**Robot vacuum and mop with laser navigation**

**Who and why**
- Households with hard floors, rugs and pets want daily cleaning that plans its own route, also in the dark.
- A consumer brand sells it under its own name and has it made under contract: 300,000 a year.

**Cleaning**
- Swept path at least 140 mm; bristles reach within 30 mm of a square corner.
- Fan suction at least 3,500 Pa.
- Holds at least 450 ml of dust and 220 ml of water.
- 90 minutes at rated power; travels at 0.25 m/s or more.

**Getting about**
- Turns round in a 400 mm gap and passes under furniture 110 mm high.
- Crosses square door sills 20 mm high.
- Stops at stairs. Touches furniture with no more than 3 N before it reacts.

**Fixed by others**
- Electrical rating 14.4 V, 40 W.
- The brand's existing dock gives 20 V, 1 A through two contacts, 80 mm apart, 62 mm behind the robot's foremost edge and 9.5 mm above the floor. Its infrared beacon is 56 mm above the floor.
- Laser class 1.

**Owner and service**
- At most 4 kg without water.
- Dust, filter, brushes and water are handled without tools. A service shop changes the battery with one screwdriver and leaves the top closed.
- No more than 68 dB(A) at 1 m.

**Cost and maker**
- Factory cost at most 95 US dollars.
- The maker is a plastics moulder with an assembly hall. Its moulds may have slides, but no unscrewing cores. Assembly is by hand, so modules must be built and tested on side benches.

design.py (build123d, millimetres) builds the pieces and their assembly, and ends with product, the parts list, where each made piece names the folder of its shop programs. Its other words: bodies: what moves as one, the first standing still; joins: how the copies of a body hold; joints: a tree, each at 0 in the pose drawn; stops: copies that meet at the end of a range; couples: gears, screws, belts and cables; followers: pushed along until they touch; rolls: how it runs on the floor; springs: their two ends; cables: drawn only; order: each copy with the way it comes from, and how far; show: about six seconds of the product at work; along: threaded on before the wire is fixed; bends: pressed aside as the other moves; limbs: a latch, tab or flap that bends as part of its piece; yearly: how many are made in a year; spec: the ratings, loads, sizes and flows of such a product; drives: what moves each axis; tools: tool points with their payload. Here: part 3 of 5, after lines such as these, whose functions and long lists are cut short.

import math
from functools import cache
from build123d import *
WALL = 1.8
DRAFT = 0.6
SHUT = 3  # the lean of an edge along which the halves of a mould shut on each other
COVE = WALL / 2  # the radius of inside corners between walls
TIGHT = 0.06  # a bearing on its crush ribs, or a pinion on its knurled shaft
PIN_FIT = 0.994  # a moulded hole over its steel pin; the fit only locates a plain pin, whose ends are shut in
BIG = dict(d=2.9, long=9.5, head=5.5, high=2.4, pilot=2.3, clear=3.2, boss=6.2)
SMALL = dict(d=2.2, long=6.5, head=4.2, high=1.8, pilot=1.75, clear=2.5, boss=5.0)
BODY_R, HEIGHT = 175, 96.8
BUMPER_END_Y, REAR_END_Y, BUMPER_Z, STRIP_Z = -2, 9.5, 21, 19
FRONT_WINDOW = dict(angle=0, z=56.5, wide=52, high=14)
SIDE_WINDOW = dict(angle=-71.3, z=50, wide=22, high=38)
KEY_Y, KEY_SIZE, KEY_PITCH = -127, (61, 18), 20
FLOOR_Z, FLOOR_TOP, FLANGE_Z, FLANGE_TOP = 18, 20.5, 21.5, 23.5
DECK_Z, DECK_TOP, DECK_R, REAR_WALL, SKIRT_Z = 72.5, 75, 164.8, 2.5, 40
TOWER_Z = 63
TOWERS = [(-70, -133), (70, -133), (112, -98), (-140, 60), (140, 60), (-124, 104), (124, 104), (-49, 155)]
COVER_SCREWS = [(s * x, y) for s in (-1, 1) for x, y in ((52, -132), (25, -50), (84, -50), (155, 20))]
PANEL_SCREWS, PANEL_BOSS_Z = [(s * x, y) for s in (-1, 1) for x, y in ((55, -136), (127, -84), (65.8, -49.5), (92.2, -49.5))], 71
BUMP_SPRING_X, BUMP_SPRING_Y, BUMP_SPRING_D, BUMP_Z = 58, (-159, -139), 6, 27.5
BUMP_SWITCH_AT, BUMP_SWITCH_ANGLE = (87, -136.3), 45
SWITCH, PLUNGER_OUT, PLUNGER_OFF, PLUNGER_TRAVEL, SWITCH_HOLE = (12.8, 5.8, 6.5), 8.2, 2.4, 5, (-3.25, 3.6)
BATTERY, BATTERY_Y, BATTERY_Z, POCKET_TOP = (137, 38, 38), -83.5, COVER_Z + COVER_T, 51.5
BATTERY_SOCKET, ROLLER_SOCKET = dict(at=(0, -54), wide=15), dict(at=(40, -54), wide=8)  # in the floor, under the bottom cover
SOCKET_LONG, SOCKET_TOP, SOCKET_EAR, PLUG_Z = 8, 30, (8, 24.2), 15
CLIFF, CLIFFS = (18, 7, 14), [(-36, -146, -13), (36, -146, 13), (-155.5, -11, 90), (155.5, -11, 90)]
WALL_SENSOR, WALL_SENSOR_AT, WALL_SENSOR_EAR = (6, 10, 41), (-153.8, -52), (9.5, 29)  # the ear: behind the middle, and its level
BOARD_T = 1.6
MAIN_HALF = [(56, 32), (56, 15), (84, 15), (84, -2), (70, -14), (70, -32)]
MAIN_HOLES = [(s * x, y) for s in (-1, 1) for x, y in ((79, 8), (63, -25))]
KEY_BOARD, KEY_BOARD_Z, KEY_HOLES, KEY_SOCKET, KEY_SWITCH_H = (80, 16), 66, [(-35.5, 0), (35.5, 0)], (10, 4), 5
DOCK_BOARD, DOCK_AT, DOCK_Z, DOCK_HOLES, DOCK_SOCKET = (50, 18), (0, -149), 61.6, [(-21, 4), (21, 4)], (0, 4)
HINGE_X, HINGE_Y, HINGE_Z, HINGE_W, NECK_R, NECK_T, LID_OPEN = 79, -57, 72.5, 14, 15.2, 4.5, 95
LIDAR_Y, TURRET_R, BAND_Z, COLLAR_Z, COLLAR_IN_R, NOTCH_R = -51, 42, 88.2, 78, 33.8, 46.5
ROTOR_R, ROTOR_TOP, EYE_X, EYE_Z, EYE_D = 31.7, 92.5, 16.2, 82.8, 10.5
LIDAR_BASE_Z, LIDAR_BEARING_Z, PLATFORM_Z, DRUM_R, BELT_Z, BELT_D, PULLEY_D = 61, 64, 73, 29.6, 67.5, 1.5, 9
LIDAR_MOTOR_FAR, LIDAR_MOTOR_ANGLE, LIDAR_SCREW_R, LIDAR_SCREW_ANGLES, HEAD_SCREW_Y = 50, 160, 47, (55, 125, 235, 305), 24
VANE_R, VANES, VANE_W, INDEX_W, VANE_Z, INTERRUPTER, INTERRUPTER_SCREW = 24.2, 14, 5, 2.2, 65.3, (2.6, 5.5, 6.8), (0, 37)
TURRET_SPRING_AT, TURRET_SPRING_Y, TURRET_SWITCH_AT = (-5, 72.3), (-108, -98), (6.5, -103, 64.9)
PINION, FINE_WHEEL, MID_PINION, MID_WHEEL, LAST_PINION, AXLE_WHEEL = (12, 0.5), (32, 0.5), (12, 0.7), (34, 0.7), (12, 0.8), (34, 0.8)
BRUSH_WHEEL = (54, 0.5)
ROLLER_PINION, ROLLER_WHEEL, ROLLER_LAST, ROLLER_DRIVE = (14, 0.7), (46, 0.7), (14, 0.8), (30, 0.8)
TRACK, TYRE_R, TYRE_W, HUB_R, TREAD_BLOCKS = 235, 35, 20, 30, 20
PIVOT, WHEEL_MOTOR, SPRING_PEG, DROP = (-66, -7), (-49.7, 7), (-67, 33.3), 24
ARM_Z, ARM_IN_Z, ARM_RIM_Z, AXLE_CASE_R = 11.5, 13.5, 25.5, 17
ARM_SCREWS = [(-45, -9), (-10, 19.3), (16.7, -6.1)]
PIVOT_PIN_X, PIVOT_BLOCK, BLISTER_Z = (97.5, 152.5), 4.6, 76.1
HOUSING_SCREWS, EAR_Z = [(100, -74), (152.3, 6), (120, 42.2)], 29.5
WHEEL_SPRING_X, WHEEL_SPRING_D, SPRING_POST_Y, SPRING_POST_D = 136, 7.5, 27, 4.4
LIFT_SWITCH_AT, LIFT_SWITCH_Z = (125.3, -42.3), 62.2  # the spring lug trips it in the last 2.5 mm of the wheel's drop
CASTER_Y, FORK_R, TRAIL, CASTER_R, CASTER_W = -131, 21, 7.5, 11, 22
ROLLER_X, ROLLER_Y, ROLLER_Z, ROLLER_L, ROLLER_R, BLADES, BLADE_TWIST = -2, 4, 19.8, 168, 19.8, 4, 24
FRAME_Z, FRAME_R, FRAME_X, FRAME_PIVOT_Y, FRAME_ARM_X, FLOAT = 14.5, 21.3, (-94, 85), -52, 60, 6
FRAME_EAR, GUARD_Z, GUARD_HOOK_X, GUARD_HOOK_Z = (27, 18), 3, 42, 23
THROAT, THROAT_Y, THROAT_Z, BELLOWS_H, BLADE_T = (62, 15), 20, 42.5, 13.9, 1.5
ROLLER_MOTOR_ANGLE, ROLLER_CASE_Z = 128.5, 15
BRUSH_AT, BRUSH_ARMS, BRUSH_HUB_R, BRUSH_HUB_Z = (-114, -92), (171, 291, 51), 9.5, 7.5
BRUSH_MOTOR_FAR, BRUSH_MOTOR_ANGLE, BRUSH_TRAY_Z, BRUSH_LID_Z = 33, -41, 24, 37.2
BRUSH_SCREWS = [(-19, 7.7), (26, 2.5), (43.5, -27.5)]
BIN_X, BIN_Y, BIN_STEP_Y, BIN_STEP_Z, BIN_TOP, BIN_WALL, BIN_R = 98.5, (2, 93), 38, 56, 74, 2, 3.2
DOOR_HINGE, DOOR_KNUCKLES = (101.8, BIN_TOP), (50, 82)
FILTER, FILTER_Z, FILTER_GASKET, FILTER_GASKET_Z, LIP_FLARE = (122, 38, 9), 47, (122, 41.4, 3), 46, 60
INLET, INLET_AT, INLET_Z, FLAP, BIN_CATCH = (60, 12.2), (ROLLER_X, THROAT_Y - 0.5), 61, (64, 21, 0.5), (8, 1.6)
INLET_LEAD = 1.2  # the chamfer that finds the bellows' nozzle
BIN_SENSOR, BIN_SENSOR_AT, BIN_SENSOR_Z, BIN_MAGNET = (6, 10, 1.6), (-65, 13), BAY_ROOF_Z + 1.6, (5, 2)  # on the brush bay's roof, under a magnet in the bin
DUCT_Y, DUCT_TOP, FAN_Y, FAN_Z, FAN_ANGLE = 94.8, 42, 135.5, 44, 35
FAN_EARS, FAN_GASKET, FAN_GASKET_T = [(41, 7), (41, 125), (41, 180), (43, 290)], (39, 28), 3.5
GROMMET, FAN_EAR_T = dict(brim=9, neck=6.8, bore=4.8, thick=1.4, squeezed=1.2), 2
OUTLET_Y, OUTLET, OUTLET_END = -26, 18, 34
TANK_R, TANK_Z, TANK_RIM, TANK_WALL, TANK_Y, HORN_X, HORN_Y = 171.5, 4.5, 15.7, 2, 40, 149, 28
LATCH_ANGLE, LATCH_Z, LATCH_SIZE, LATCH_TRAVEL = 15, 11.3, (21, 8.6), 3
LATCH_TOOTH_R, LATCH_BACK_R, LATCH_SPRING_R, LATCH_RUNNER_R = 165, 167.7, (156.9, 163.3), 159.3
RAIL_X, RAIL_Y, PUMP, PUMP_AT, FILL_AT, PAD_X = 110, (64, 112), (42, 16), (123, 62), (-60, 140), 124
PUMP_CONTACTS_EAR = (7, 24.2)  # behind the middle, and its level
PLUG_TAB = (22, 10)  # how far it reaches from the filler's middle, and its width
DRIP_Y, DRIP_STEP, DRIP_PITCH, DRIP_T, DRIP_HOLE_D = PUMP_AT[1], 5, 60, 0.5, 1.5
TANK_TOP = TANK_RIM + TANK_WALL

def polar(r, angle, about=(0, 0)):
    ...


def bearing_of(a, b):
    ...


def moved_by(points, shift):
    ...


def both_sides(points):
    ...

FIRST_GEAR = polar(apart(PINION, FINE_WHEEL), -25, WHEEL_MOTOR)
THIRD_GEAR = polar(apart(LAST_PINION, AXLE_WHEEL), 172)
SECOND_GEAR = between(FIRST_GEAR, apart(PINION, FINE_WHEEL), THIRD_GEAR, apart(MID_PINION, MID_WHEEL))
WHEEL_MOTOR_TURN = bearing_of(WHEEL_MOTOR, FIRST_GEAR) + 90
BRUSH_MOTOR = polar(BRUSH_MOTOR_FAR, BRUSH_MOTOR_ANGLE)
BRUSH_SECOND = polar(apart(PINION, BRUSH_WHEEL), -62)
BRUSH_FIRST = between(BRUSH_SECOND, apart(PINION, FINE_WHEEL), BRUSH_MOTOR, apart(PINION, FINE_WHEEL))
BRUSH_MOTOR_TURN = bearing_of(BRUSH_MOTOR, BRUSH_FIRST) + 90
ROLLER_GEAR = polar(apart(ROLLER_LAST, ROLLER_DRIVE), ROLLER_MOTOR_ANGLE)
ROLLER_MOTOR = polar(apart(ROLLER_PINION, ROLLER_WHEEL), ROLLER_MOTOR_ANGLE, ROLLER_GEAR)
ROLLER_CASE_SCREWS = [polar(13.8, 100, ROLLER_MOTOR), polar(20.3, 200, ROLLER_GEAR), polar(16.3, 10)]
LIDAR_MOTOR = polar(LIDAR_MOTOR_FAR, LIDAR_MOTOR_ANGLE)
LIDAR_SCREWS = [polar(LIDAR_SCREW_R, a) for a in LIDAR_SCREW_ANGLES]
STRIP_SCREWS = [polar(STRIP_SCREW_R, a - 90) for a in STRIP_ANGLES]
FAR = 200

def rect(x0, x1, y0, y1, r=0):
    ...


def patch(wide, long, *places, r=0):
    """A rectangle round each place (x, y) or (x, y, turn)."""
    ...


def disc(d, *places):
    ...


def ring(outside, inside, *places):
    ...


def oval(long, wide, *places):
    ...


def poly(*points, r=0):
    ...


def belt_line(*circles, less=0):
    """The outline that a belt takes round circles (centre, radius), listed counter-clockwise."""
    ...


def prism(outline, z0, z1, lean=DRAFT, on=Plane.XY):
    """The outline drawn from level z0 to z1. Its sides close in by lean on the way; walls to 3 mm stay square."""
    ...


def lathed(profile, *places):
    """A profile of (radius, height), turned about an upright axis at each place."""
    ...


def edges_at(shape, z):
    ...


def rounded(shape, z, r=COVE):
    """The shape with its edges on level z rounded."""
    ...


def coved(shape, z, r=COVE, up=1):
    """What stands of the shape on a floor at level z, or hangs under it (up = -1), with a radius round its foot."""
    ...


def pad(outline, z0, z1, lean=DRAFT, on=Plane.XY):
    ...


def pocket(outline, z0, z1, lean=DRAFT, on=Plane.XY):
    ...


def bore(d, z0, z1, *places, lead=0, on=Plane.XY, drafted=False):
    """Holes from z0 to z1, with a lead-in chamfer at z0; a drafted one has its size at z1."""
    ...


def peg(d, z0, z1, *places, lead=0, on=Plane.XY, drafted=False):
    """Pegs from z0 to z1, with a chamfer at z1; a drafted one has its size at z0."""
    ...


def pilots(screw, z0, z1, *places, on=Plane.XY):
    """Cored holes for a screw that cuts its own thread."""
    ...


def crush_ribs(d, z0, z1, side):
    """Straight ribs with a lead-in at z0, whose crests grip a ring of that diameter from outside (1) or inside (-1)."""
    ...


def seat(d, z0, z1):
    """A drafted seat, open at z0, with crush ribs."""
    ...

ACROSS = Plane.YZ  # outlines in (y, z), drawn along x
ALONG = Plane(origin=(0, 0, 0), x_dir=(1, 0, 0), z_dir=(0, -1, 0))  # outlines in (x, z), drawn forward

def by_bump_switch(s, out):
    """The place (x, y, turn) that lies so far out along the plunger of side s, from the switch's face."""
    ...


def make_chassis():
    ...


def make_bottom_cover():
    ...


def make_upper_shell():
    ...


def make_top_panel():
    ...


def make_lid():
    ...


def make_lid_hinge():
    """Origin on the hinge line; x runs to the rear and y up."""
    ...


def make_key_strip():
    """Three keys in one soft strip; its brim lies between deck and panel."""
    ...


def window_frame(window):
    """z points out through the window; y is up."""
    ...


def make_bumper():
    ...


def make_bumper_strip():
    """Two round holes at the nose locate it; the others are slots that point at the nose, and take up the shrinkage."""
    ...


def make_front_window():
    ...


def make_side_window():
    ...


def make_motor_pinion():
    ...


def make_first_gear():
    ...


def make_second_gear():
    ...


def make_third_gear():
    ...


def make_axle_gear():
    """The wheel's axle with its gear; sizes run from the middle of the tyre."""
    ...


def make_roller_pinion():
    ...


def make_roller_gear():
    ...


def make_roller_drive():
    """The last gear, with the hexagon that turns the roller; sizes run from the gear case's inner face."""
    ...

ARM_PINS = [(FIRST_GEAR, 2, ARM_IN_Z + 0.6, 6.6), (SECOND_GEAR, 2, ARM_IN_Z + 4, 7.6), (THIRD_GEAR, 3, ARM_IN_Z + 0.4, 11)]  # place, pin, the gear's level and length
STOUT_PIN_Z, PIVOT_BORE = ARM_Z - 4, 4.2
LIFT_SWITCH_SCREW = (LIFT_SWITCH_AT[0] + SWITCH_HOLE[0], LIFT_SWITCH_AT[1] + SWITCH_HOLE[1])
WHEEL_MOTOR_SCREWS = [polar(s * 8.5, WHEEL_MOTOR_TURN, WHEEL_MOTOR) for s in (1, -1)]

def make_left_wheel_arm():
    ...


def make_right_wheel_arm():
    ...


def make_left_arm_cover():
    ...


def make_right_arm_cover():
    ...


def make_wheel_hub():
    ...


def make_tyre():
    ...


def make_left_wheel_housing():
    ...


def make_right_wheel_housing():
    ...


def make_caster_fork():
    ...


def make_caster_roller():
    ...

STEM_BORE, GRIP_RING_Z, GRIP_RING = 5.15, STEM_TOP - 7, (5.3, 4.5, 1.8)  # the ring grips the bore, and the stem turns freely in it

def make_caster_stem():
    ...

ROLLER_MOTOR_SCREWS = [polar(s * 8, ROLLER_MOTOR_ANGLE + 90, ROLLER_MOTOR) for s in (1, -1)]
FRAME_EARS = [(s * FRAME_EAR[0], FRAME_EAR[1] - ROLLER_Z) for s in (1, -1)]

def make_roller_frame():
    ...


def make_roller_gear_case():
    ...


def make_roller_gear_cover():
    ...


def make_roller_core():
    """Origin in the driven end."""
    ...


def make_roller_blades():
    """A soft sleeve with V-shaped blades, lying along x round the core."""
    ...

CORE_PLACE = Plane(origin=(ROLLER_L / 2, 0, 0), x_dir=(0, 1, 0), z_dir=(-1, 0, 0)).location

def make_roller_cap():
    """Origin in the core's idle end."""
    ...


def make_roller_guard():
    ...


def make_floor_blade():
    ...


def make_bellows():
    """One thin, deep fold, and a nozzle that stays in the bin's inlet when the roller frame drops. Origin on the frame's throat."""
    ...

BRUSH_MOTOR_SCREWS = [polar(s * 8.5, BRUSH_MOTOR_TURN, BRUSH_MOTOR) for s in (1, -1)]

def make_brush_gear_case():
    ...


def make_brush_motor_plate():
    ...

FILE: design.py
LIDAR_MOTOR_SCREWS = [polar(s * 8, LIDAR_MOTOR_ANGLE + 90, LIDAR_MOTOR) for s in (1, -1)]


@cache
def make_lidar_base():
    with BuildPart() as base:
        top = LIDAR_BASE_Z + 2
        pad(belt_line(((0, 0), 34), (LIDAR_MOTOR, 14)) + [belt_line((ear, 4.5), (polar(20, a), 12)) for a, ear in zip(LIDAR_SCREW_ANGLES, LIDAR_SCREWS)] + disc(9, INTERRUPTER_SCREW), LIDAR_BASE_Z, top)
        pad(disc(SMALL["boss"], INTERRUPTER_SCREW), top, top + 4.6)
        pilots(SMALL, LIDAR_BASE_Z, top + 4.6, INTERRUPTER_SCREW)
        pocket(patch(INTERRUPTER[0] + 0.2, INTERRUPTER[1] + 0.2, (0, VANE_R)), LIDAR_BASE_Z, top)
        add(coved(prism(disc(28), top, LIDAR_BEARING_Z, 0), top))
        peg(24.8, LIDAR_BEARING_Z, LIDAR_BEARING_Z + 7, lead=0.3, drafted=True)
        crush_ribs(25, LIDAR_BEARING_Z + 7, LIDAR_BEARING_Z, -1)
        seat(20, LIDAR_BEARING_Z + 7, top)
        bore(10, LIDAR_BASE_Z, top)
        bore(BIG["clear"], LIDAR_BASE_Z, top, *LIDAR_SCREWS)
        bore(6.4, LIDAR_BASE_Z, top, LIDAR_MOTOR)
        bore(2.2, LIDAR_BASE_Z, top, *LIDAR_MOTOR_SCREWS)
    return base.part


PULLEY_L, PULLEY_OUT, PULLEY_GROOVE, PULLEY_BORE = 5, 12, 2, 2.05  # the bore leaves room for retaining compound


@cache
def make_belt_pulley():
    with BuildPart() as pulley:
        peg(PULLEY_OUT, 0, PULLEY_L)
        chamfer(pulley.edges().filter_by(GeomType.CIRCLE), 0.3)
        pocket(ring(PULLEY_OUT + 1, PULLEY_D), (PULLEY_L - PULLEY_GROOVE) / 2, (PULLEY_L + PULLEY_GROOVE) / 2)
        bore(PULLEY_BORE, 0, PULLEY_L)
    return pulley.part



def bin_blank(less):
    """The bin's outside, or with less its inside. Its round edges lead it into its well and past the filter gasket."""
    plan, step = rect(-BIN_X + less, BIN_X - less, BIN_Y[0] + less, BIN_Y[1] - less), BIN_STEP_Z + less
    blank = (prism(plan, BIN_TOP, FLOOR_TOP + less) - prism(rect(-FAR, FAR, -FAR, BIN_STEP_Y + 0.3 + less), FLOOR_TOP - 1, step)).solid()
    blank = blank.fillet(BIN_R - BIN_WALL + less, edges_at(blank, step).sort_by(Axis.Y)[-1:])
    return blank.fillet(BIN_R - less, blank.edges().filter_by(lambda edge: edge.center().Z < BIN_TOP - 1))


FILTER_SEAT_Y = BIN_Y[1] - 0.4 - FILTER[2]


def filter_window():
    """The filter's seat, and the smaller opening in the shoulder behind it."""
    return (prism(patch(FILTER[0] - 0.3, FILTER[1] - 0.3, (0, FILTER_Z), r=2), -BIN_Y[1] - 25, -FILTER_SEAT_Y, 0.5, ALONG)
            + prism(patch(FILTER[0] - 6, FILTER[1] - 6, (0, FILTER_Z), r=2), -FILTER_SEAT_Y - 1, -FILTER_SEAT_Y + 2.6, 0, ALONG))


DOOR_CATCH_Y, DOOR_CATCH_Z, DOOR_TAIL, DOOR_TAB_Z = 64, 62, 5.6, 55
DOOR_LATCH_W = 11  # at its root
DOOR_LIP, DOOR_SEAL_Z = 4.2, (69.6, 73)  # the lip's distance from the bin's outside, and the seal's levels on it
FLAP_Y = INLET_AT[1] + INLET[1] / 2 + 1.7 - FLAP[1]  # its glued edge
DOOR_OPEN = math.floor(math.degrees(math.acos((BIN_X - DOOR_HINGE[0]) / DOOR_TAIL)))


@cache
def make_dust_bin():
    with BuildPart() as dust_bin:
        add(bin_blank(0))
        pad(patch(BIN_CATCH[0], 2 * BIN_CATCH[1], (0, BIN_Y[1])) & rect(-FAR, FAR, BIN_Y[1] - 1, FAR), BIN_TOP, BIN_TOP - 2.5, 20)
        pad(rect(-BIN_X - 1, -BIN_X + 1, DOOR_CATCH_Y - 5, DOOR_CATCH_Y + 5), BIN_TOP, DOOR_CATCH_Z)
        x, z = DOOR_HINGE
        lug = disc(4.4, DOOR_HINGE) + poly((BIN_X - 1, z - 6), (x + 1.5, z - 1.6), (x, z), (BIN_X - 1, z))
        for y, s in zip(DOOR_KNUCKLES, (-1, 1)):
            pad(lug, -y, -y - 3 * s, 0, ALONG)
            bore(2 * PIN_FIT, -y, -y - 3 * s, DOOR_HINGE, on=ALONG)
        # The room inside, less the collar round the filter
        half, top = FILTER[0] / 2 + 2.1, FILTER_Z + FILTER[1] / 2 + 1.6
        room = (bin_blank(BIN_WALL) - prism(rect(-half, half, FILTER_SEAT_Y - 2.2, FAR, 1), FLOOR_TOP, top)).solid()
        add(room.fillet(COVE, room.edges().filter_by(lambda edge: abs(edge.center().X) < half + 0.1 and edge.center().Y > FILTER_SEAT_Y - 3 and edge.center().Z < top + 0.1 and
                                                     (edge.center().Y > BIN_Y[1] - BIN_WALL - 1 or edge.center().Z < FLOOR_TOP + BIN_R))), mode=Mode.SUBTRACT)
        # The inlet's curb, with a land for the flap, and the core under the collar
        pad(patch(INLET[0] + 3, INLET[1] + 3, INLET_AT, r=4.5) + patch(FLAP[0] - 2, 2.4, (INLET_AT[0], FLAP_Y + 1.6)), BIN_STEP_Z + BIN_WALL, INLET_Z)
        pocket(patch(*INLET, INLET_AT, r=3), BIN_STEP_Z, INLET_Z)
        pocket(patch(INLET[0] + 2 * INLET_LEAD, INLET[1] + 2 * INLET_LEAD, INLET_AT, r=3 + INLET_LEAD), BIN_STEP_Z, BIN_STEP_Z + INLET_LEAD + 0.3, 45)
        roof = FILTER_Z - FILTER[1] / 2 - 1.8
        add(rounded(prism(rect(2.2 - half, half - 2.2, FILTER_SEAT_Y, BIN_Y[1] - 3.8, 1.2), FLOOR_TOP, roof), roof), mode=Mode.SUBTRACT)
        add(filter_window(), mode=Mode.SUBTRACT)
        # The magnet's cup, open below
        magnet_top = BIN_STEP_Z + BIN_MAGNET[1]
        peg(BIN_MAGNET[0] + 3, BIN_STEP_Z + BIN_WALL, magnet_top + 1.5, BIN_SENSOR_AT, lead=0.5, drafted=True)
        bore(BIN_MAGNET[0] + 0.1, BIN_STEP_Z, magnet_top, BIN_SENSOR_AT, drafted=True)
    return dust_bin.part


def door_latch_plan(inner, outer):
    """As wide as the door's latch, from inner to outer beyond the bin's end."""
    return rect(-BIN_X - outer, -BIN_X - inner, DOOR_CATCH_Y - DOOR_LATCH_W / 2, DOOR_CATCH_Y + DOOR_LATCH_W / 2)


def bin_rim(less):
    return rect(-BIN_X + less, BIN_X - less, BIN_Y[0] + less, BIN_Y[1] - less, max(BIN_R - less, 0.8))

@cache
def make_bin_door():
    with BuildPart() as door:
        top, x, y = BIN_TOP + BIN_WALL, DOOR_HINGE[0], DOOR_CATCH_Y
        pad(rect(-BIN_X, BIN_X, *BIN_Y, BIN_R) + rect(-BIN_X - 3, -BIN_X + 1, y - 8, y + 8), BIN_TOP, top)
        add(coved(prism(bin_rim(DOOR_LIP), BIN_TOP, DOOR_SEAL_Z[0] - 0.2), BIN_TOP, 0.6, up=-1))
        add(rounded(prism(bin_rim(DOOR_LIP + 1.5), DOOR_SEAL_Z[0] - 0.2, BIN_TOP), BIN_TOP, 0.6), mode=Mode.SUBTRACT)
        grips = both_sides([(24, 62)])
        add(coved(rounded(prism(patch(22, 30, *grips, r=5.6), BIN_TOP, BIN_TOP - 12, 3), BIN_TOP - 12, COVE + 1.6), BIN_TOP, up=-1))
        add(rounded(prism(patch(18.8, 26.8, *grips, r=4), top, BIN_TOP - 10.4, 3), BIN_TOP - 10.4), mode=Mode.SUBTRACT)
        # Latch, with a tab that stands out for a fingertip
        hook = [(3, BIN_TOP), (1.35, BIN_TOP), (1.2, DOOR_CATCH_Z - 0.1), (0.2, DOOR_CATCH_Z - 0.1), (0.2, DOOR_CATCH_Z - 0.6), (1.6, DOOR_CATCH_Z - 3), (4.8, DOOR_TAB_Z), (6, DOOR_TAB_Z), (6, DOOR_TAB_Z + 1), (3.15, DOOR_CATCH_Z - 2.4)]
        add(prism(poly(*[(-BIN_X - out, level) for out, level in hook]), -y - 7, -y + 7, 0, ALONG) & prism(door_latch_plan(-5, 10), BIN_TOP, DOOR_TAB_Z, SHUT))
        pocket(door_latch_plan(-0.8, 1.35), BIN_TOP, top)
        # Knuckles on a leaf, whose tail stops the open door against the bin
        pad(rect(BIN_X - 1, x + DOOR_TAIL, DOOR_KNUCKLES[0] + 0.2, DOOR_KNUCKLES[1] - 0.2), BIN_TOP, top)
        for at, s in zip(DOOR_KNUCKLES, (1, -1)):
            pad(disc(4.4, DOOR_HINGE), -at - 0.2 * s, -at - 6.4 * s, 0, ALONG)
            bore(2 + 0.15, -at, -at - 5.3 * s, DOOR_HINGE, on=ALONG)
    return door.part


@cache
def make_door_seal():
    """A band round the door's lip, with a fin that wipes the bin's wall, so that it seals however the door warps."""
    with BuildPart() as seal:
        low, high = DOOR_SEAL_Z
        pad(bin_rim(DOOR_LIP - 0.8), low, high, 0)
        pad(bin_rim(BIN_WALL - 0.3), low + 1, low + 1.7)
        pocket(bin_rim(DOOR_LIP + 0.03), low, high, 0)
    return seal.part


@cache
def make_inlet_flap():
    """The air lifts it, and it falls shut on the curb when the fan stops."""
    with BuildPart() as flap:
        pad(patch(*FLAP[:2], r=2), 0, FLAP[2])
    return flap.part


def fan_hole():
    return prism(disc(28, (0, FAN_Y - DUCT_Y)), -DUCT_TOP - 40, -DUCT_TOP + 4, 0, ALONG)


@cache
def make_fan_duct():
    """Origin on the floor under the flange's face; y is up and z runs to the rear."""
    with BuildPart() as duct:
        pad(rect(-69, 69, FLOOR_TOP, DECK_Z - 2.2, 2), 0, WALL)
        steps = [(59, 65, 4.9), (58.6, DUCT_TOP + 0.4, 10.5), (24, DUCT_TOP, FAN_Y - DUCT_Y + 21)]
        for less, start, mode in ((0, WALL, Mode.ADD), (1.6, 0, Mode.SUBTRACT)):
            for k, (half, top, deep) in enumerate(steps):
                step = prism(rect(-half + less, half - less, FLOOR_TOP + 3 + 0.4 * k + less, top - less, 3.6 - less), start, deep - less, DRAFT + 0.01)
                step = rounded(step, deep - less, 2.3 - less)
                add(coved(step, WALL, 0.7) if k == 0 and not less else step, mode=mode)
                if k == 1 and not less:
                    add(coved(step, steps[0][2], 0.7)[0] & prism(rect(4 - half, half - 4, top - 2, FAR), 0, deep, 0))
        add(fan_hole(), mode=Mode.SUBTRACT)
    return duct.part


def lip_face():
    """All that lies behind the tip of the filter gasket's lip, which leans as the bin's wall does and is bent 0.5 by it."""
    tip = lambda y: DUCT_Y - BIN_Y[1] + (BIN_TOP - FILTER_GASKET_Z - y) * math.tan(math.radians(DRAFT)) + 0.5
    return prism(poly((-60, -30), (60, -30), (60, tip(60)), (-60, tip(-60))), -FAR, FAR, 0, ACROSS)


@cache
def make_filter_gasket():
    """A thin lip that flares outward, so that the suction presses it on the bin."""
    with BuildPart() as gasket:
        wide, high, deep = FILTER_GASKET
        pad(patch(wide, high, r=3), 1, deep, -LIP_FLARE)
        pocket(patch(wide - 3.4, high - 3.4, r=1.3), 1, deep, -LIP_FLARE)
        add(prism(patch(wide + 2.8, high + 3.2, (0, -0.25), r=4.5), 1, deep), mode=Mode.INTERSECT)  # a blunt tip
        pad(patch(wide + 4, high + 6, r=3) - patch(wide - 7, high - 4.4, r=1), 0, 1)
        add(lip_face(), mode=Mode.INTERSECT)
    return gasket.part


@cache
def make_fan_gasket():
    with BuildPart() as gasket:
        pad(ring(*FAN_GASKET), 0, FAN_GASKET_T, 0)
    return gasket.part


@cache
def make_fan_mount():
    """A grommet with rubber on both faces of the fan's ear. Origin in the ear's underside."""
    with BuildPart() as mount:
        brim, neck, hole, t = GROMMET["brim"] / 2, GROMMET["neck"] / 2, GROMMET["bore"] / 2, GROMMET["thick"]
        add(lathed([(hole, -t), (brim, -t), (brim, 0), (neck, 0), (neck, FAN_EAR_T), (brim, FAN_EAR_T), (brim, FAN_EAR_T + t), (hole, FAN_EAR_T + t)]))
    return mount.part


EXHAUST_L, MUFFLER_Z, MUFFLER = 50, 14, OUTLET + 2.6


def inside_rear_wall():
    """What lies 0.7 or more inside the vents, as seen from the fan's outlet."""
    return EXHAUST.inverse() * prism(disc(2 * (BODY_R - REAR_WALL - 1.1)), 0, HEIGHT, 0)


@cache
def make_exhaust_duct():
    """A diffuser that ends at the vents in the rear wall; origin in the mouth of the fan's outlet."""
    with BuildPart() as duct:
        pad(patch(OUTLET + 7.4, OUTLET + 7.4, r=3.6), EXHAUST_L, -2.8, 2.1)
        add(rounded(prism(patch(OUTLET + 4.2, OUTLET + 4.2, r=2), EXHAUST_L, 2, 2.1), 2, 0.7), mode=Mode.SUBTRACT)
        pocket(patch(OUTLET - 3, OUTLET - 3, r=1), 2, 0)
        pocket(patch(OUTLET + 0.1, OUTLET + 0.1), 0, -2.8)
        add(inside_rear_wall(), mode=Mode.INTERSECT)
    return duct.part


@cache
def make_muffler():
    """Open-cell foam, through which the air leaves."""
    with BuildPart() as muffler:
        pad(patch(MUFFLER, MUFFLER, r=1), 0, 5, 0)
    return muffler.part


# Water tank

def tank_plan(less=0):
    with BuildSketch() as plan:
        add(disc(2 * (TANK_R - less)) & (rect(-FAR, FAR, HORN_Y + less, FAR) - rect(-HORN_X - less, HORN_X + less, 0, TANK_Y + less)))
        fillet(plan.vertices().group_by(Axis.Y)[0], 3.6 - less)
    return plan.sketch


def latch_frame(s):
    """z points out through the latch button on side s; y is up."""
    out = (s * math.cos(math.radians(LATCH_ANGLE)), math.sin(math.radians(LATCH_ANGLE)))
    return Plane(origin=(0, 0, 0), x_dir=(-out[1], out[0], 0), z_dir=(*out, 0))


def latch_notch(s):
    long, high = LATCH_SIZE
    half, top = long / 2 + 0.3, TANK_RIM + 0.5
    mouth = half + (top - LATCH_Z) * math.tan(math.radians(SHUT))
    return prism(oval(long + 0.5, high + 0.4, (0, LATCH_Z)) + poly((-half, LATCH_Z), (half, LATCH_Z), (mouth, top), (-mouth, top)), TANK_R - 3.5, TANK_R + 1, 0, latch_frame(s))


def radial_patch(r0, r1, v0, v1, s):
    a = LATCH_ANGLE
    return poly(*[(s * x, y) for x, y in (polar(v, a + 90, polar(r, a)) for r, v in ((r0, v0), (r1, v0), (r1, v1), (r0, v1)))])


PUMP_OUTLET = (PUMP_AT[0] - 16, PUMP_AT[1])
DRIP_HOLES = [(k * DRIP_PITCH, DRIP_Y + 2 * DRIP_STEP) for k in (-1.5, -0.5, 0.5, 1.5)]
DRIP_STRIP, DRIP_AT = (210, 18), (7, DRIP_Y + DRIP_STEP)


def water_ways():
    """Grooves that fork twice, so that the way from the pump to each drip hole is as long."""
    y0, y1, y2 = (DRIP_Y + k * DRIP_STEP for k in range(3))
    runs = [(0, PUMP_OUTLET[0], y0, y0), (0, 0, y0, y1), (-DRIP_PITCH, DRIP_PITCH, y1, y1)]
    runs += [run for x in (DRIP_PITCH, -DRIP_PITCH) for run in ((x, x, y1, y2), (x - DRIP_PITCH / 2, x + DRIP_PITCH / 2, y2, y2))]
    return Sketch() + [rect(a - 1, b + 1, c - 1, d + 1) for a, b, c, d in runs]


@cache
def make_tank_tray():
    with BuildPart() as tray:
        floor = TANK_Z + TANK_WALL
        pad(tank_plan(), TANK_RIM, TANK_Z, 1)
        fillet(tray.edges().group_by(Axis.Z)[0], 2)
        add(rounded(prism(tank_plan(TANK_WALL), TANK_RIM, floor, 1), floor), mode=Mode.SUBTRACT)
        # Dry bays for the latches, the seat in which the pump is sealed, and posts under the cover
        inside = tank_plan(0.7)
        for s in (1, -1):
            bulkhead = prism(rect(s * (HORN_X - 1.7), s * FAR, TANK_Y + 0.8, 60.7) - rect(s * HORN_X, s * 2 * FAR, 0, 59, 0.8), floor, TANK_RIM)
            add(coved(bulkhead, floor, COVE / 2)[0] & prism(inside, floor, TANK_RIM, 0))
            pad((radial_patch(LATCH_SPRING_R[0] - 1.7, LATCH_BACK_R - LATCH_TRAVEL, -4.8, 4.8, s) - radial_patch(LATCH_SPRING_R[0], FAR, -3.15, 3.15, s)) & inside, floor, TANK_RIM)
            add(latch_notch(s), mode=Mode.SUBTRACT)
        add(coved(prism(patch(PUMP[0] + 3.6, PUMP[1] + 3.6, PUMP_AT, r=2.8), floor, TANK_RIM), floor, COVE / 2))
        add(rounded(prism(patch(PUMP[0] + 0.2, PUMP[1] + 0.2, PUMP_AT, r=1.1), floor, TANK_RIM, -DRAFT), floor, 0.8), mode=Mode.SUBTRACT)
        pocket(patch(6, 6, (PUMP_AT[0] - PUMP[0] / 2, PUMP_AT[1])), floor, TANK_RIM, -DRAFT)
        pad(patch(1.6, 14, *both_sides([(30, 85), (85, 95), (18, 135)])), floor, TANK_RIM)
        bore(3, TANK_Z, floor, PUMP_OUTLET)
        pocket(patch(DRIP_STRIP[0] + 0.6, DRIP_STRIP[1] + 0.6, DRIP_AT, r=2.3), TANK_Z, TANK_Z + DRIP_T)
        pocket(water_ways(), TANK_Z + DRIP_T, TANK_Z + 2 * DRIP_T)
    return tray.part


@cache
def make_drip_strip():
    """A film that closes the tray's grooves, with four drip holes across the pad."""
    with BuildPart() as strip:
        pad(patch(*DRIP_STRIP, r=2), 0, DRIP_T)
        bore(DRIP_HOLE_D, 0, DRIP_T, *moved_by(DRIP_HOLES, (-DRIP_AT[0], -DRIP_AT[1])))
    return strip.part


def rail_ramp():
    """The lead-in under the nose of a rail's flange."""
    return poly((RAIL_Y[0], FLOOR_TOP + 0.2), (RAIL_Y[0] + 6, FLOOR_TOP + 0.2), (RAIL_Y[0], FLOOR_TOP + 1.35))


@cache
def make_tank_cover():
    with BuildPart() as cover:
        pad(tank_plan(), TANK_RIM, TANK_TOP)
        pad((tank_plan(TANK_WALL + 0.15) - tank_plan(TANK_WALL + 1.2)) & rect(-140, 140, 0, FAR), TANK_RIM, TANK_RIM - 1)
        # Rails, filler, and windows for the latch teeth and the pump's contacts
        for s in (1, -1):
            pad(rect(s * (RAIL_X - 1.2), s * (RAIL_X + 1.2), *RAIL_Y), TANK_TOP, FLOOR_TOP + 0.2)
            pad(rect(s * (RAIL_X - 1.2), s * (RAIL_X + 4.2), *RAIL_Y), FLOOR_TOP + 0.2, FLOOR_TOP + 2.4)
            pocket(rail_ramp(), s * (RAIL_X + 1.2), s * (RAIL_X + 4.2), 0, ACROSS)
            pocket(radial_patch(LATCH_TOOTH_R - LATCH_TRAVEL - 2.1, LATCH_TOOTH_R + 2.1, -2, 2, s), TANK_RIM, TANK_TOP)
        add(lathed([(0, TANK_RIM), (11.6, TANK_RIM), (11, TANK_RIM - 1.2), (8.5, TANK_RIM - 1.2), (8.4, TANK_RIM - 3), (0, TANK_RIM - 3)], FILL_AT))
        dish = (FILL_AT[0] + PLUG_TAB[0] + 2, FILL_AT[1])  # a fingertip gets under the plug's tab here
        pad(rect(FILL_AT[0] + 9, dish[0], dish[1] - 7, dish[1] + 7), TANK_RIM, TANK_RIM - 1.1)
        add(lathed([(0, TANK_RIM), (11, TANK_RIM), (7, TANK_RIM - 5), (0, TANK_RIM - 5)], dish))
        add(lathed([(0, TANK_TOP), (10, TANK_TOP), (6, TANK_TOP - 5), (0, TANK_TOP - 5)], dish), mode=Mode.SUBTRACT)
        pocket(disc(20, FILL_AT) + rect(FILL_AT[0], dish[0], dish[1] - PLUG_TAB[1] / 2 - 0.4, dish[1] + PLUG_TAB[1] / 2 + 0.4), TANK_TOP, TANK_TOP - 1.2)
        bore(14, TANK_TOP - 1.2, TANK_RIM - 3, FILL_AT, lead=0.4)
        pocket(patch(10.4, 5.4, PUMP_AT), TANK_RIM, TANK_TOP)
    return cover.part


@cache
def make_tank_latch():
    """x points out through the button."""
    with BuildPart() as latch:
        long, high = LATCH_SIZE
        back = LATCH_BACK_R
        add(prism(oval(long, high, (0, LATCH_Z)), back, TANK_R + 1, 0, ACROSS) & prism(disc(2 * TANK_R + 0.5), 0, 20, 0))
        pad(rect(back, math.sqrt((TANK_R - TANK_WALL - 0.1) ** 2 - 12.4 ** 2), -12.4, 12.4), LATCH_Z - 1.5, LATCH_Z + 1.5)  # ears that stop it
        pad(rect(LATCH_SPRING_R[1], back, -3, 3), LATCH_Z - 1.4, LATCH_Z + 1.4)
        for level in (TANK_Z + TANK_WALL + 0.15, TANK_RIM - 0.15):  # runners that slide between floor and cover, so that it cannot cock
            pad(patch(back + 0.5 - LATCH_RUNNER_R, 1.5, *[((back + 0.5 + LATCH_RUNNER_R) / 2, v) for v in (5.8, -5.8)]), LATCH_Z, level)
        pad(disc(3.3, (LATCH_TOOTH_R, 0)), LATCH_Z + 1.4, FLOOR_TOP + 0.8)
        peg(2.6, LATCH_SPRING_R[1], LATCH_SPRING_R[1] - 3, (0, LATCH_Z), lead=0.4, on=ACROSS)
    return latch.part


@cache
def make_fill_plug():
    with BuildPart() as plug:
        add(lathed([(0, -3), (5.4, -3), (5.5, 1.1), (9.7, 1.1), (9.7, 0), (7.03, 0), (7.03, -1.8), (7.2, -2.2), (7.2, -2.8), (6.5, -4.2), (0, -4.2)]))  # one narrow bead seals
        pad(rect(7, PLUG_TAB[0], -PLUG_TAB[1] / 2, PLUG_TAB[1] / 2, 2), 0, 1.1)
        bore(0.8, -4.2, -3)  # lets air in as the pump draws
    return plug.part



MAIN_OUTLINE = MAIN_HALF + [(-x, y) for x, y in MAIN_HALF[::-1]]


def corners(size):
    return [(sx * size[0] / 2, sy * size[1] / 2) for sx, sy in ((1, 1), (-1, 1), (-1, -1), (1, -1))]


def bare_board(outline, hole, places):
    with BuildPart() as board:
        pad(poly(*outline, r=1.5), 0, BOARD_T)
        bore(hole, 0, BOARD_T, *places)
    return board.part


@cache
def make_main_board():
    return bare_board(MAIN_OUTLINE, 3.2, MAIN_HOLES)


@cache
def make_key_board():
    return bare_board(corners(KEY_BOARD), 2.7, KEY_HOLES)


@cache
def make_dock_board():
    return bare_board(corners(DOCK_BOARD), 2.7, DOCK_HOLES)



def coil(outer, wire, fitted):
    with BuildPart() as spring:
        pad(ring(outer, outer - 2 * wire), 0, fitted, 0)
    return spring.part


WHEEL_SPRING = dict(wire=0.9, outer=WHEEL_SPRING_D, active_coils=50, free_length=56, fitted_length=SPRING_POST_Y - SPRING_PEG[0] - SPRING_POST_D)  # 9 N at the tyre
BUMP_SPRING = dict(wire=0.4, outer=BUMP_SPRING_D, active_coils=14, free_length=25, fitted_length=BUMP_SPRING_Y[1] - BUMP_SPRING_Y[0])  # 0.5 N as fitted
TURRET_SPRING = dict(wire=0.4, outer=5, active_coils=8, free_length=15, fitted_length=TURRET_SPRING_Y[1] - TURRET_SPRING_Y[0])  # 1.6 N as fitted
LATCH_SPRING = dict(wire=0.4, outer=5, active_coils=4, free_length=9.5, fitted_length=round(LATCH_SPRING_R[1] - LATCH_SPRING_R[0], 1))


def make_wheel_spring():
    return coil(*[WHEEL_SPRING[k] for k in ("outer", "wire", "fitted_length")])


def make_bumper_spring():
    return coil(*[BUMP_SPRING[k] for k in ("outer", "wire", "fitted_length")])


def make_turret_spring():
    return coil(*[TURRET_SPRING[k] for k in ("outer", "wire", "fitted_length")])


def make_latch_spring():
    return coil(*[LATCH_SPRING[k] for k in ("outer", "wire", "fitted_length")])


def screw(d, long, head, high, point=0.8, **_):
    """A cross-recessed pan head."""
    with BuildPart() as part:
        add(lathed([(0, -long), (d * (0.1 if point > 0.5 else 0.38), -long), (d / 2, point * d - long), (d / 2, 0), (head / 2, 0), (head / 2, 0.55 * high), (0.32 * head, high), (0, high)]))
        pocket(patch(0.55 * head, 0.2 * d, (0, 0, 0), (0, 0, 90)), high, 0.35 * high)
    return part.part


def washer_screw():
    with BuildPart() as part:
        add(screw(**BIG))
        peg(GROMMET["brim"], 0, 0.7)
    return part.part


def filter_element():
    """The filter, with a pull tab of cloth lying on its clean side."""
    with BuildPart() as part:
        add(block(FILTER, 2))
        pad(patch(14, 12, (0, 8), r=2), 0, -0.3)
    return part.part


def dowel(d, long):
    with BuildPart() as pin:
        add(lathed([(0, 0), (0.4 * d, 0), (d / 2, d / 10), (d / 2, long - d / 10), (0.4 * d, long), (0, long)]))
    return pin.part


def grooved_pin(d, long):
    """Three swaged ridges at its last end bite into the hole."""
    with BuildPart() as pin:
        add(dowel(d, long))
        pad(disc(0.5, *[polar(d / 2 - 0.22, a) for a in (0, 120, 240)]), long - 4, long - 1)
    return pin.part


def spring_pin(d, long):
    with BuildPart() as pin:
        add(dowel(d, long))
        bore(0.7 * d, 0, long)
    return pin.part


def bearing_rings(inside, outside, wide):
    split = inside + 0.32 * (outside - inside)
    return [coil(split, (split - inside) / 2, wide), coil(outside, (outside - split - 0.1) / 2, wide)]


def grip_ring():
    with BuildPart() as clip:
        pad(ring(*GRIP_RING[:2]) - rect(-0.4, 0.4, 0, 5), 0, GRIP_RING[2])
    return clip.part


MOTORS = {"wheel": dict(can=24.4, long=30.8, boss=6.2, shaft=2, out=5.8, holes=17, thread=3), "roller": dict(can=27.7, long=38, boss=10, shaft=2.3, out=14.6, holes=16, thread=2.5),
          "brush": dict(can=32, long=19.5, boss=6.2, shaft=2, out=5.4, holes=17, thread=2.5), "lidar": dict(can=24.4, long=12.3, boss=6.2, shaft=2, out=9, holes=16, thread=2)}


def motor(can, long, boss, shaft, out, holes, thread, encoder=False):
    """The can and the rotor of a brushed motor: its face on z = 0, its shaft along +z."""
    with BuildPart() as case:
        peg(can, -1, -long, lead=0.8)
        add(rounded(prism(disc(can), -1, 0), 0, 0.8))
        peg(boss, 0, 1.6)
        pad(patch(0.6, 2.4, *both_sides([(can / 2 - 3.5, 0)])), -long, -long - 2.5)
        if encoder:
            pad(disc(can - 1), -long - 2, -long - 3.2)
            pad(patch(10, 3.6, (0, can / 2 - 3.8)), -long - 3.2, -long - 6.2)
        bore(shaft + 0.1, 1.6, -long - 3.2)
        bore(can - 7, -5, 3 - long)
        bore(thread, 0, -4, *both_sides([(holes / 2, 0)]))
    with BuildPart() as rotor:
        peg(shaft, -long - (5.5 if encoder else 0), out, lead=0.2)
        peg(can - 8, -5.2, 3.2 - long)
        if encoder:
            peg(11, -long - 3.6, -long - 5.8)
    return case.part, rotor.part


def blower():
    """Housing and impeller; the outlet points along +x."""
    top, middle = FAN_Z + OUTLET, (-1.2, -2.2)
    with BuildPart() as case:
        pad(disc(65, middle) + rect(0, OUTLET_END, OUTLET_Y - OUTLET / 2, OUTLET_Y + OUTLET / 2), FAN_Z, top, 0)
        ears = [polar(*ear) for ear in FAN_EARS]
        pad(disc(10, *ears) + oval(18, 9.6, *[(*polar(r - 6, a), a) for r, a in FAN_EARS]), FAN_Z, FAN_Z + FAN_EAR_T)
        peg(38, top, top + 7, lead=1.5)
        pocket(disc(62, middle) + rect(0, OUTLET_END, OUTLET_Y - OUTLET / 2 + 1.5, OUTLET_Y + OUTLET / 2 - 1.5), FAN_Z + 1.5, top - 1.5, 0)
        bore(26, FAN_Z, FAN_Z + 1.5)
        bore(GROMMET["neck"], FAN_Z, FAN_Z + FAN_EAR_T, *ears)
        bore(3.1, top - 1.5, top + 6)
    with BuildPart() as impeller:
        peg(56, top - 6.5, top - 5.5)
        peg(3, top - 6, top + 5.8)
        pad(patch(17, 0.9, *[(*polar(20, a), a - 48) for a in range(0, 360, 40)]), top - 6.5, FAN_Z + 3.5, 0)
        pad(ring(56, 25), FAN_Z + 2.5, FAN_Z + 3.5)
    return case.part, impeller.part


def block(size, r=0):
    with BuildPart() as part:
        pad(patch(*size[:2], r=r), 0, size[2], 0)
    return part.part


def microswitch():
    """Body and plunger; the plunger stands out along +z."""
    with BuildPart() as body:
        pad(patch(*SWITCH[:2]), 0, -SWITCH[2], 0)
        bore(2.5, 0, -1.2 - PLUNGER_TRAVEL, (PLUNGER_OFF, 0))
        bore(2.4, -SWITCH[1], SWITCH[1], (SWITCH_HOLE[0], -SWITCH_HOLE[1]), on=ALONG)
    with BuildPart() as plunger:
        peg(2.4, -1.2, PLUNGER_OUT, (PLUNGER_OFF, 0), lead=0.5)
    return body.part, plunger.part


def battery_pack():
    """Eight 18650 cells and their protection board, in a sleeve."""
    with BuildPart() as pack:
        pad(patch(*BATTERY[1:], (0, BATTERY[2] / 2), r=9.3), -BATTERY[0] / 2, BATTERY[0] / 2, 0, ACROSS)
    return pack.part


def screw_ear(y, z):
    pad(rect(-2.5, 2.5, 0, y) + disc(5, (0, y)), z, z + WALL)
    bore(SMALL["clear"], z, z + WALL, (0, y))


def wall_sensor():
    with BuildPart() as sensor:
        pad(patch(*WALL_SENSOR[:2]), 0, WALL_SENSOR[2], 0)
        bore(5, -WALL_SENSOR[0] / 2, -1, (0, 19), (0, 34), on=ACROSS)
        screw_ear(WALL_SENSOR_EAR[0], WALL_SENSOR_EAR[1] - FLANGE_TOP)
    return sensor.part


def ranging_head():
    """Laser and line camera on their board."""
    with BuildPart() as head:
        pad(disc(55), PLATFORM_Z, PLATFORM_Z + 1.2)
        pad(patch(51, 12, r=2) + patch(42, 22, r=2), PLATFORM_Z + 1.2, 89, 0)
        peg(8, 10, 19.5, *both_sides([(EYE_X, EYE_Z)]), lead=0.6, on=ALONG)
        bore(2, PLATFORM_Z, PLATFORM_Z + 5, *both_sides([(HEAD_SCREW_Y, 0)]))
    return head.part


def interrupter():
    """A slotted light barrier on its carrier, which lies under the lidar's base."""
    with BuildPart() as sensor:
        pad(rect(-4, 4, VANE_R - 4, INTERRUPTER_SCREW[1] + 3, 1), LIDAR_BASE_Z - 1.2, LIDAR_BASE_Z)
        pad(patch(*INTERRUPTER[:2], (0, VANE_R)), LIDAR_BASE_Z, LIDAR_BASE_Z + INTERRUPTER[2], 0)
        pocket(patch(4, 3, (0, VANE_R)), VANE_Z - 0.8, PLATFORM_Z, 0)
        bore(SMALL["clear"], LIDAR_BASE_Z - 1.2, LIDAR_BASE_Z, INTERRUPTER_SCREW)
    return sensor.part


def floor_socket(wide, **_):
    """A keyed wire-to-wire socket that opens downward, and its plug."""
    mouth = patch(wide - 2, SOCKET_LONG - 2) - patch(2, 2, (wide / 2 - 1, SOCKET_LONG / 2 - 1))
    with BuildPart() as socket:
        pad(patch(wide, SOCKET_LONG), FLOOR_Z + 0.5, SOCKET_TOP, 0)
        screw_ear(*SOCKET_EAR)
        pocket(mouth, FLOOR_Z, SOCKET_TOP - 5, 0)
    with BuildPart() as plug:
        pad(mouth + patch(wide - 2 + TIGHT, 1), PLUG_Z, SOCKET_TOP - 5, 0)  # with its friction ribs
    return socket.part, plug.part


def lidar_belt():
    """The O-ring as stretched over the rotor's drum and the pulley: 225 long, and 209 when free."""
    path = belt_line(((0, 0), DRUM_R + BELT_D / 2), (LIDAR_MOTOR, (PULLEY_D + BELT_D) / 2)).face().outer_wire()
    with BuildPart() as belt:
        add(Solid.sweep(Plane(path @ 0, z_dir=path % 0) * disc(BELT_D).face(), path))
    return belt.part


def water_pump():
    with BuildPart() as pump:
        floor = TANK_Z + TANK_WALL
        add(rounded(prism(patch(*PUMP, r=1), floor, TANK_RIM, 0), floor, 0.8))
        pad(patch(4, 6, (-PUMP[0] / 2, 0)), floor, TANK_RIM, 0)
        pad(patch(10, 5), TANK_RIM, TANK_TOP)
        peg(3, floor, TANK_Z + 2 * DRIP_T, (PUMP_OUTLET[0] - PUMP_AT[0], 0))
        peg(4, -PUMP[0] / 2, -PUMP[0] / 2 - 8, (0, floor + 2.2), on=ACROSS)
    return pump.part


def spring_contacts():
    with BuildPart() as contacts:
        pad(patch(10, 5), FLOOR_Z + 0.3, PUMP_CONTACTS_EAR[1] + WALL, 0)
        screw_ear(*PUMP_CONTACTS_EAR)
        peg(1.8, FLOOR_Z + 0.3, TANK_TOP, (2.5, 0), (-2.5, 0), lead=0.5)
    return contacts.part


def mop_pad():
    with BuildPart() as cloth:
        pad(disc(2 * TANK_R - 16) & rect(-PAD_X, PAD_X, TANK_Y + 6, FAR, 10), 0, TANK_Z, 0)
    return cloth.part


def puck(d, high):
    with BuildPart() as part:
        peg(d, 0, high, lead=0.6)
    return part.part


def magnet(d, high):
    with BuildPart() as part:
        peg(d, 0, high)
        chamfer(part.edges().filter_by(GeomType.CIRCLE), 0.15)
    return part.part


# Where the modules lie

SIDES = {1: "left", -1: "right"}
DOWN = Rot(180, 0, 0)
LIDAR, CASTER, BRUSH, FRAME = Pos(0, LIDAR_Y), Pos(0, CASTER_Y), Pos(*BRUSH_AT), Pos(ROLLER_X, ROLLER_Y)
ROLLER = Pos(ROLLER_X, ROLLER_Y, ROLLER_Z)
GEAR_CASE = ROLLER * Pos(FRAME_X[1], 0, 0) * ACROSS.location
FAN = Pos(0, FAN_Y) * Rot(0, 0, FAN_ANGLE)
EXHAUST = FAN * Pos(OUTLET_END, OUTLET_Y, FAN_Z + OUTLET / 2) * ACROSS.location
REARWARD = Plane(origin=(0, 0, 0), x_dir=(-1, 0, 0), z_dir=(0, 1, 0)).location
TURRET_SWITCH = Plane(origin=Vector(TURRET_SWITCH_AT) + (PLUNGER_OFF, 0, 0), x_dir=(-1, 0, 0), z_dir=(0, -1, 0)).location


def on_arm(s, place=(0, 0), z=0, turn=None):
    """A place on the wheel arm of side s; the right side mirrors the left."""
    axle = Plane(origin=(s * TRACK / 2, 0, TYRE_R), x_dir=(0, s, 0), z_dir=(s, 0, 0)).location
    return axle * Pos(s * place[0], place[1], z) * Rot(0, 0, 0 if turn is None else 90 + s * (turn - 90))


def train(turn, *stages):
    """How each gear of a train is turned so that its teeth mesh; a stage is (place, gear, next place, next gear)."""
    turns = [turn]
    for a, driver, b, driven in stages:
        line = bearing_of(a, b)
        turns.append(line + 180 + 180 / driven[0] - (turns[-1] - line) * driver[0] / driven[0])
    return turns


WHEEL_TURNS = train(0, (WHEEL_MOTOR, PINION, FIRST_GEAR, FINE_WHEEL), (FIRST_GEAR, PINION, SECOND_GEAR, FINE_WHEEL), (SECOND_GEAR, MID_PINION, THIRD_GEAR, MID_WHEEL), (THIRD_GEAR, LAST_PINION, (0, 0), AXLE_WHEEL))
BRUSH_TURNS = train(BRUSH_ARMS[0], ((0, 0), BRUSH_WHEEL, BRUSH_SECOND, PINION), (BRUSH_SECOND, FINE_WHEEL, BRUSH_FIRST, PINION), (BRUSH_FIRST, FINE_WHEEL, BRUSH_MOTOR, PINION))
ROLLER_TURNS = train(0, ((0, 0), ROLLER_DRIVE, ROLLER_GEAR, ROLLER_LAST), (ROLLER_GEAR, ROLLER_WHEEL, ROLLER_MOTOR, ROLLER_PINION))


def at(place, z=0, turn=0):
    return Pos(*place[:2], z) * Rot(0, 0, turn)


def xyz(location):
    return [round(v, 3) for v in location.position]


def bump_way(s):
    """The way in which the plunger of side s is pressed."""
    return [round(v, 4) for v in (*polar(1, 90 + s * BUMP_SWITCH_ANGLE), 0)]


def bump_switch(s):
    return Plane(origin=(*by_bump_switch(s, 0)[:2], FLANGE_TOP + SWITCH[0] / 2), x_dir=(0, 0, -1), z_dir=(*polar(1, s * BUMP_SWITCH_ANGLE - 90), 0)).location


def lift_switch(s):
    return Plane(origin=(s * LIFT_SWITCH_AT[0], LIFT_SWITCH_AT[1], LIFT_SWITCH_Z + SWITCH[1] / 2), x_dir=(s, 0, 0), z_dir=(0, -1, 0)).location


def latch_turn(s):
    return Rot(0, 0, 90 + s * (LATCH_ANGLE - 90))


if __name__ == "__main__":
    big_screw, small_screw, long_screw, switch_screw = screw(**BIG), screw(**SMALL), screw(**BIG | {"long": 13}), screw(**SMALL | {"long": 11})
    m3, m25, m2 = screw(3, 5, 5.6, 2.4, 0.12), screw(2.5, 5, 5, 2.1, 0.12), screw(2, 5, 4, 1.6, 0.12)  # ISO 7045
    axle_bearing, cap_bearing, lidar_bearing = bearing_rings(8, 16, 5), bearing_rings(10, 19, 5), bearing_rings(25, 37, 7)
    wheel_motor, roller_motor, brush_motor, lidar_motor = motor(**MOTORS["wheel"], encoder=True), motor(**MOTORS["roller"]), motor(**MOTORS["brush"]), motor(**MOTORS["lidar"])
    fan, switch, cliff_sensor = blower(), microswitch(), block(CLIFF)
    gear_pin, stout_pin, pivot_pin, door_pin = dowel(2, 16), dowel(3, 20), dowel(4, PIVOT_PIN_X[1] - PIVOT_PIN_X[0]), spring_pin(2, 8)
    wheel_spring, bumper_spring, latch_spring = make_wheel_spring(), make_bumper_spring(), make_latch_spring()
    battery_socket, roller_socket, fan_screw = floor_socket(**BATTERY_SOCKET), floor_socket(**ROLLER_SOCKET), washer_screw()
    brush_top = BRUSH_LID_Z + WALL
    assembly = Compound(children=[
        Location() * make_chassis(),  # Chassis-1
        Location() * make_bottom_cover(),  # Bottom cover-1
        *[at(p, FLOOR_Z - WALL) * DOWN * big_screw for p in COVER_SCREWS],  # Cover screw
        Location() * make_upper_shell(),  # Upper shell-1
        *[at(p, TOWER_Z - 2.2) * DOWN * big_screw for p in TOWERS],  # Shell screw
        Location() * make_top_panel(),  # Top panel-1
        *[at(p, PANEL_BOSS_Z - WALL) * DOWN * small_screw for p in PANEL_SCREWS],  # Panel screw
        Pos(0, KEY_Y) * make_key_strip(),  # Key strip-1
        Location() * make_lid(),  # Lid-1
        *[Pos(s * HINGE_X, HINGE_Y, HINGE_Z) * ACROSS.location * make_lid_hinge() for s in SIDES],  # Lid hinge
        Location() * make_bumper(),  # Bumper-1
        Location() * make_bumper_strip(),  # Bumper strip-1
        *[at(p, STRIP_Z + 0.9) * DOWN * small_screw for p in STRIP_SCREWS],  # Strip screw
        window_frame(FRONT_WINDOW).location * make_front_window(),  # Front window-1

        window_frame(SIDE_WINDOW).location * make_side_window(),  # Side window-1
        *[Pos(s * BUMP_SPRING_X, BUMP_SPRING_Y[0], BUMP_Z) * REARWARD * bumper_spring for s in SIDES],  # Bumper spring
        *[bump_switch(s) * switch[0] for s in SIDES],  # Bumper switch
        *[bump_switch(s) * switch[1] for s in SIDES],  # Bumper switch plunger
        Location() * make_left_wheel_housing(),  # Left wheel housing-1
        Location() * make_right_wheel_housing(),  # Right wheel housing-1
        *[at(p, EAR_Z + 2) * big_screw for p in both_sides(HOUSING_SCREWS)],  # Housing screw
        on_arm(1) * make_left_wheel_arm(),  # Left wheel arm-1
        on_arm(-1) * make_right_wheel_arm(),  # Right wheel arm-1
        on_arm(1) * make_left_arm_cover(),  # Left arm cover-1
        on_arm(-1) * make_right_arm_cover(),  # Right arm cover-1
        *[on_arm(s, p, ARM_RIM_Z + WALL) * small_screw for s in SIDES for p in ARM_SCREWS],  # Arm screw
        *[on_arm(s, PIVOT, PIVOT_PIN_X[0] - TRACK / 2) * pivot_pin for s in SIDES],  # Pivot pin
        *[on_arm(s, WHEEL_MOTOR, ARM_Z, WHEEL_MOTOR_TURN) * wheel_motor[0] for s in SIDES],  # Wheel motor
        *[on_arm(s, WHEEL_MOTOR, ARM_Z) * wheel_motor[1] for s in SIDES],  # Wheel motor rotor
        *[on_arm(s, p, ARM_IN_Z) * m3 for s in SIDES for p in WHEEL_MOTOR_SCREWS],  # Wheel motor screw
        *[on_arm(s, WHEEL_MOTOR, ARM_IN_Z + 0.5, WHEEL_TURNS[0]) * make_motor_pinion() for s in SIDES],  # Motor pinion
        *[on_arm(s, FIRST_GEAR, ARM_PINS[0][2], WHEEL_TURNS[1]) * make_first_gear() for s in SIDES],  # First gear
        *[on_arm(s, SECOND_GEAR, ARM_PINS[1][2], WHEEL_TURNS[2]) * make_second_gear() for s in SIDES],  # Second gear
        *[on_arm(s, THIRD_GEAR, ARM_PINS[2][2], WHEEL_TURNS[3]) * make_third_gear() for s in SIDES],  # Third gear
        *[on_arm(s, turn=WHEEL_TURNS[4]) * make_axle_gear() for s in SIDES],  # Axle gear
        *[on_arm(s, p, ARM_Z) * gear_pin for s in SIDES for p in (FIRST_GEAR, SECOND_GEAR)],  # Gear pin
        *[on_arm(s, THIRD_GEAR, STOUT_PIN_Z) * stout_pin for s in SIDES],  # Stout gear pin
        *[on_arm(s, z=ARM_IN_Z - 5) * axle_bearing[0] for s in SIDES],  # Axle bearing inner ring
        *[on_arm(s, z=ARM_IN_Z - 5) * axle_bearing[1] for s in SIDES],  # Axle bearing outer ring
        *[on_arm(s, turn=WHEEL_TURNS[4]) * make_wheel_hub() for s in SIDES],  # Wheel hub
        *[on_arm(s) * make_tyre() for s in SIDES],  # Tyre
        *[on_arm(s, z=-3.8) * DOWN * big_screw for s in SIDES],  # Hub screw
        *[Pos(s * WHEEL_SPRING_X, SPRING_PEG[0] + SPRING_POST_D / 2, TYRE_R + SPRING_PEG[1]) * REARWARD * wheel_spring for s in SIDES],  # Wheel spring
        *[lift_switch(s) * switch[0] for s in SIDES],  # Lift switch
        *[lift_switch(s) * switch[1] for s in SIDES],  # Lift switch plunger
        *[at(p, LIFT_SWITCH_Z + SWITCH[1]) * switch_screw for p in both_sides([LIFT_SWITCH_SCREW])],  # Lift switch screw
        CASTER * make_caster_fork(),  # Caster fork-1
        CASTER * make_caster_stem(),  # Caster stem-1
        CASTER * Pos(0, 0, GRIP_RING_Z) * grip_ring(),  # Caster ring-1
        CASTER * Pos(0, TRAIL, CASTER_R) * ACROSS.location * make_caster_roller(),  # Caster roller-1
        CASTER * Pos(-16, TRAIL, CASTER_R) * ACROSS.location * grooved_pin(3, 32),  # Caster axle-1
        FRAME * make_roller_frame(),  # Roller frame-1
        GEAR_CASE * make_roller_gear_case(),  # Roller gear case-1
        GEAR_CASE * make_roller_gear_cover(),  # Roller gear cover-1
        *[GEAR_CASE * at(p, ROLLER_CASE_Z + 1.6) * small_screw for p in ROLLER_CASE_SCREWS],  # Gear cover screw
        *[GEAR_CASE * at(p, 2) * small_screw for p in FRAME_EARS],  # Gear case screw
        GEAR_CASE * at(ROLLER_MOTOR, 0, ROLLER_MOTOR_ANGLE + 90) * roller_motor[0],  # Roller motor-1
        GEAR_CASE * at(ROLLER_MOTOR) * roller_motor[1],  # Roller motor rotor-1
        *[GEAR_CASE * at(p, 2) * m25 for p in ROLLER_MOTOR_SCREWS],  # Roller motor screw
        GEAR_CASE * at(ROLLER_MOTOR, 10.9, ROLLER_TURNS[2]) * make_roller_pinion(),  # Roller pinion-1
        GEAR_CASE * at(ROLLER_GEAR, 6.1, ROLLER_TURNS[1]) * make_roller_gear(),  # Roller gear-1
        GEAR_CASE * at(ROLLER_GEAR) * dowel(3, 16),  # Roller gear pin-1
        GEAR_CASE * make_roller_drive(),  # Roller drive-1
        GEAR_CASE * Pos(0, 0, 1) * axle_bearing[0],  # Axle bearing inner ring-3
        GEAR_CASE * Pos(0, 0, 1) * axle_bearing[1],  # Axle bearing outer ring-3
        ROLLER * CORE_PLACE * make_roller_core(),  # Roller core-1
        ROLLER * make_roller_blades(),  # Roller blades-1
        ROLLER * CORE_PLACE * Pos(0, 0, ROLLER_L) * make_roller_cap(),  # Roller cap-1
        ROLLER * CORE_PLACE * Pos(0, 0, ROLLER_L - 5) * cap_bearing[0],  # Cap bearing inner ring-1
        ROLLER * CORE_PLACE * Pos(0, 0, ROLLER_L - 5) * cap_bearing[1],  # Cap bearing outer ring-1
        FRAME * make_roller_guard(),  # Roller guard-1
        FRAME * Pos(0, 16.3, GUARD_Z - BLADE_T) * make_floor_blade(),  # Floor blade-1
        Pos(ROLLER_X, THROAT_Y - 0.5, THROAT_Z) * make_bellows(),  # Bellows-1
        BRUSH * make_brush_gear_case(),  # Brush gear case-1
        BRUSH * make_brush_motor_plate(),  # Brush motor plate-1
        *[BRUSH * at(p, brush_top) * long_screw for p in BRUSH_SCREWS],  # Brush drive screw
        BRUSH * at(BRUSH_MOTOR, brush_top, BRUSH_MOTOR_TURN) * DOWN * brush_motor[0],  # Brush motor-1
        BRUSH * at(BRUSH_MOTOR, brush_top) * DOWN * brush_motor[1],  # Brush motor rotor-1
        *[BRUSH * at(p, BRUSH_LID_Z) * DOWN * m25 for p in BRUSH_MOTOR_SCREWS],  # Brush motor screw
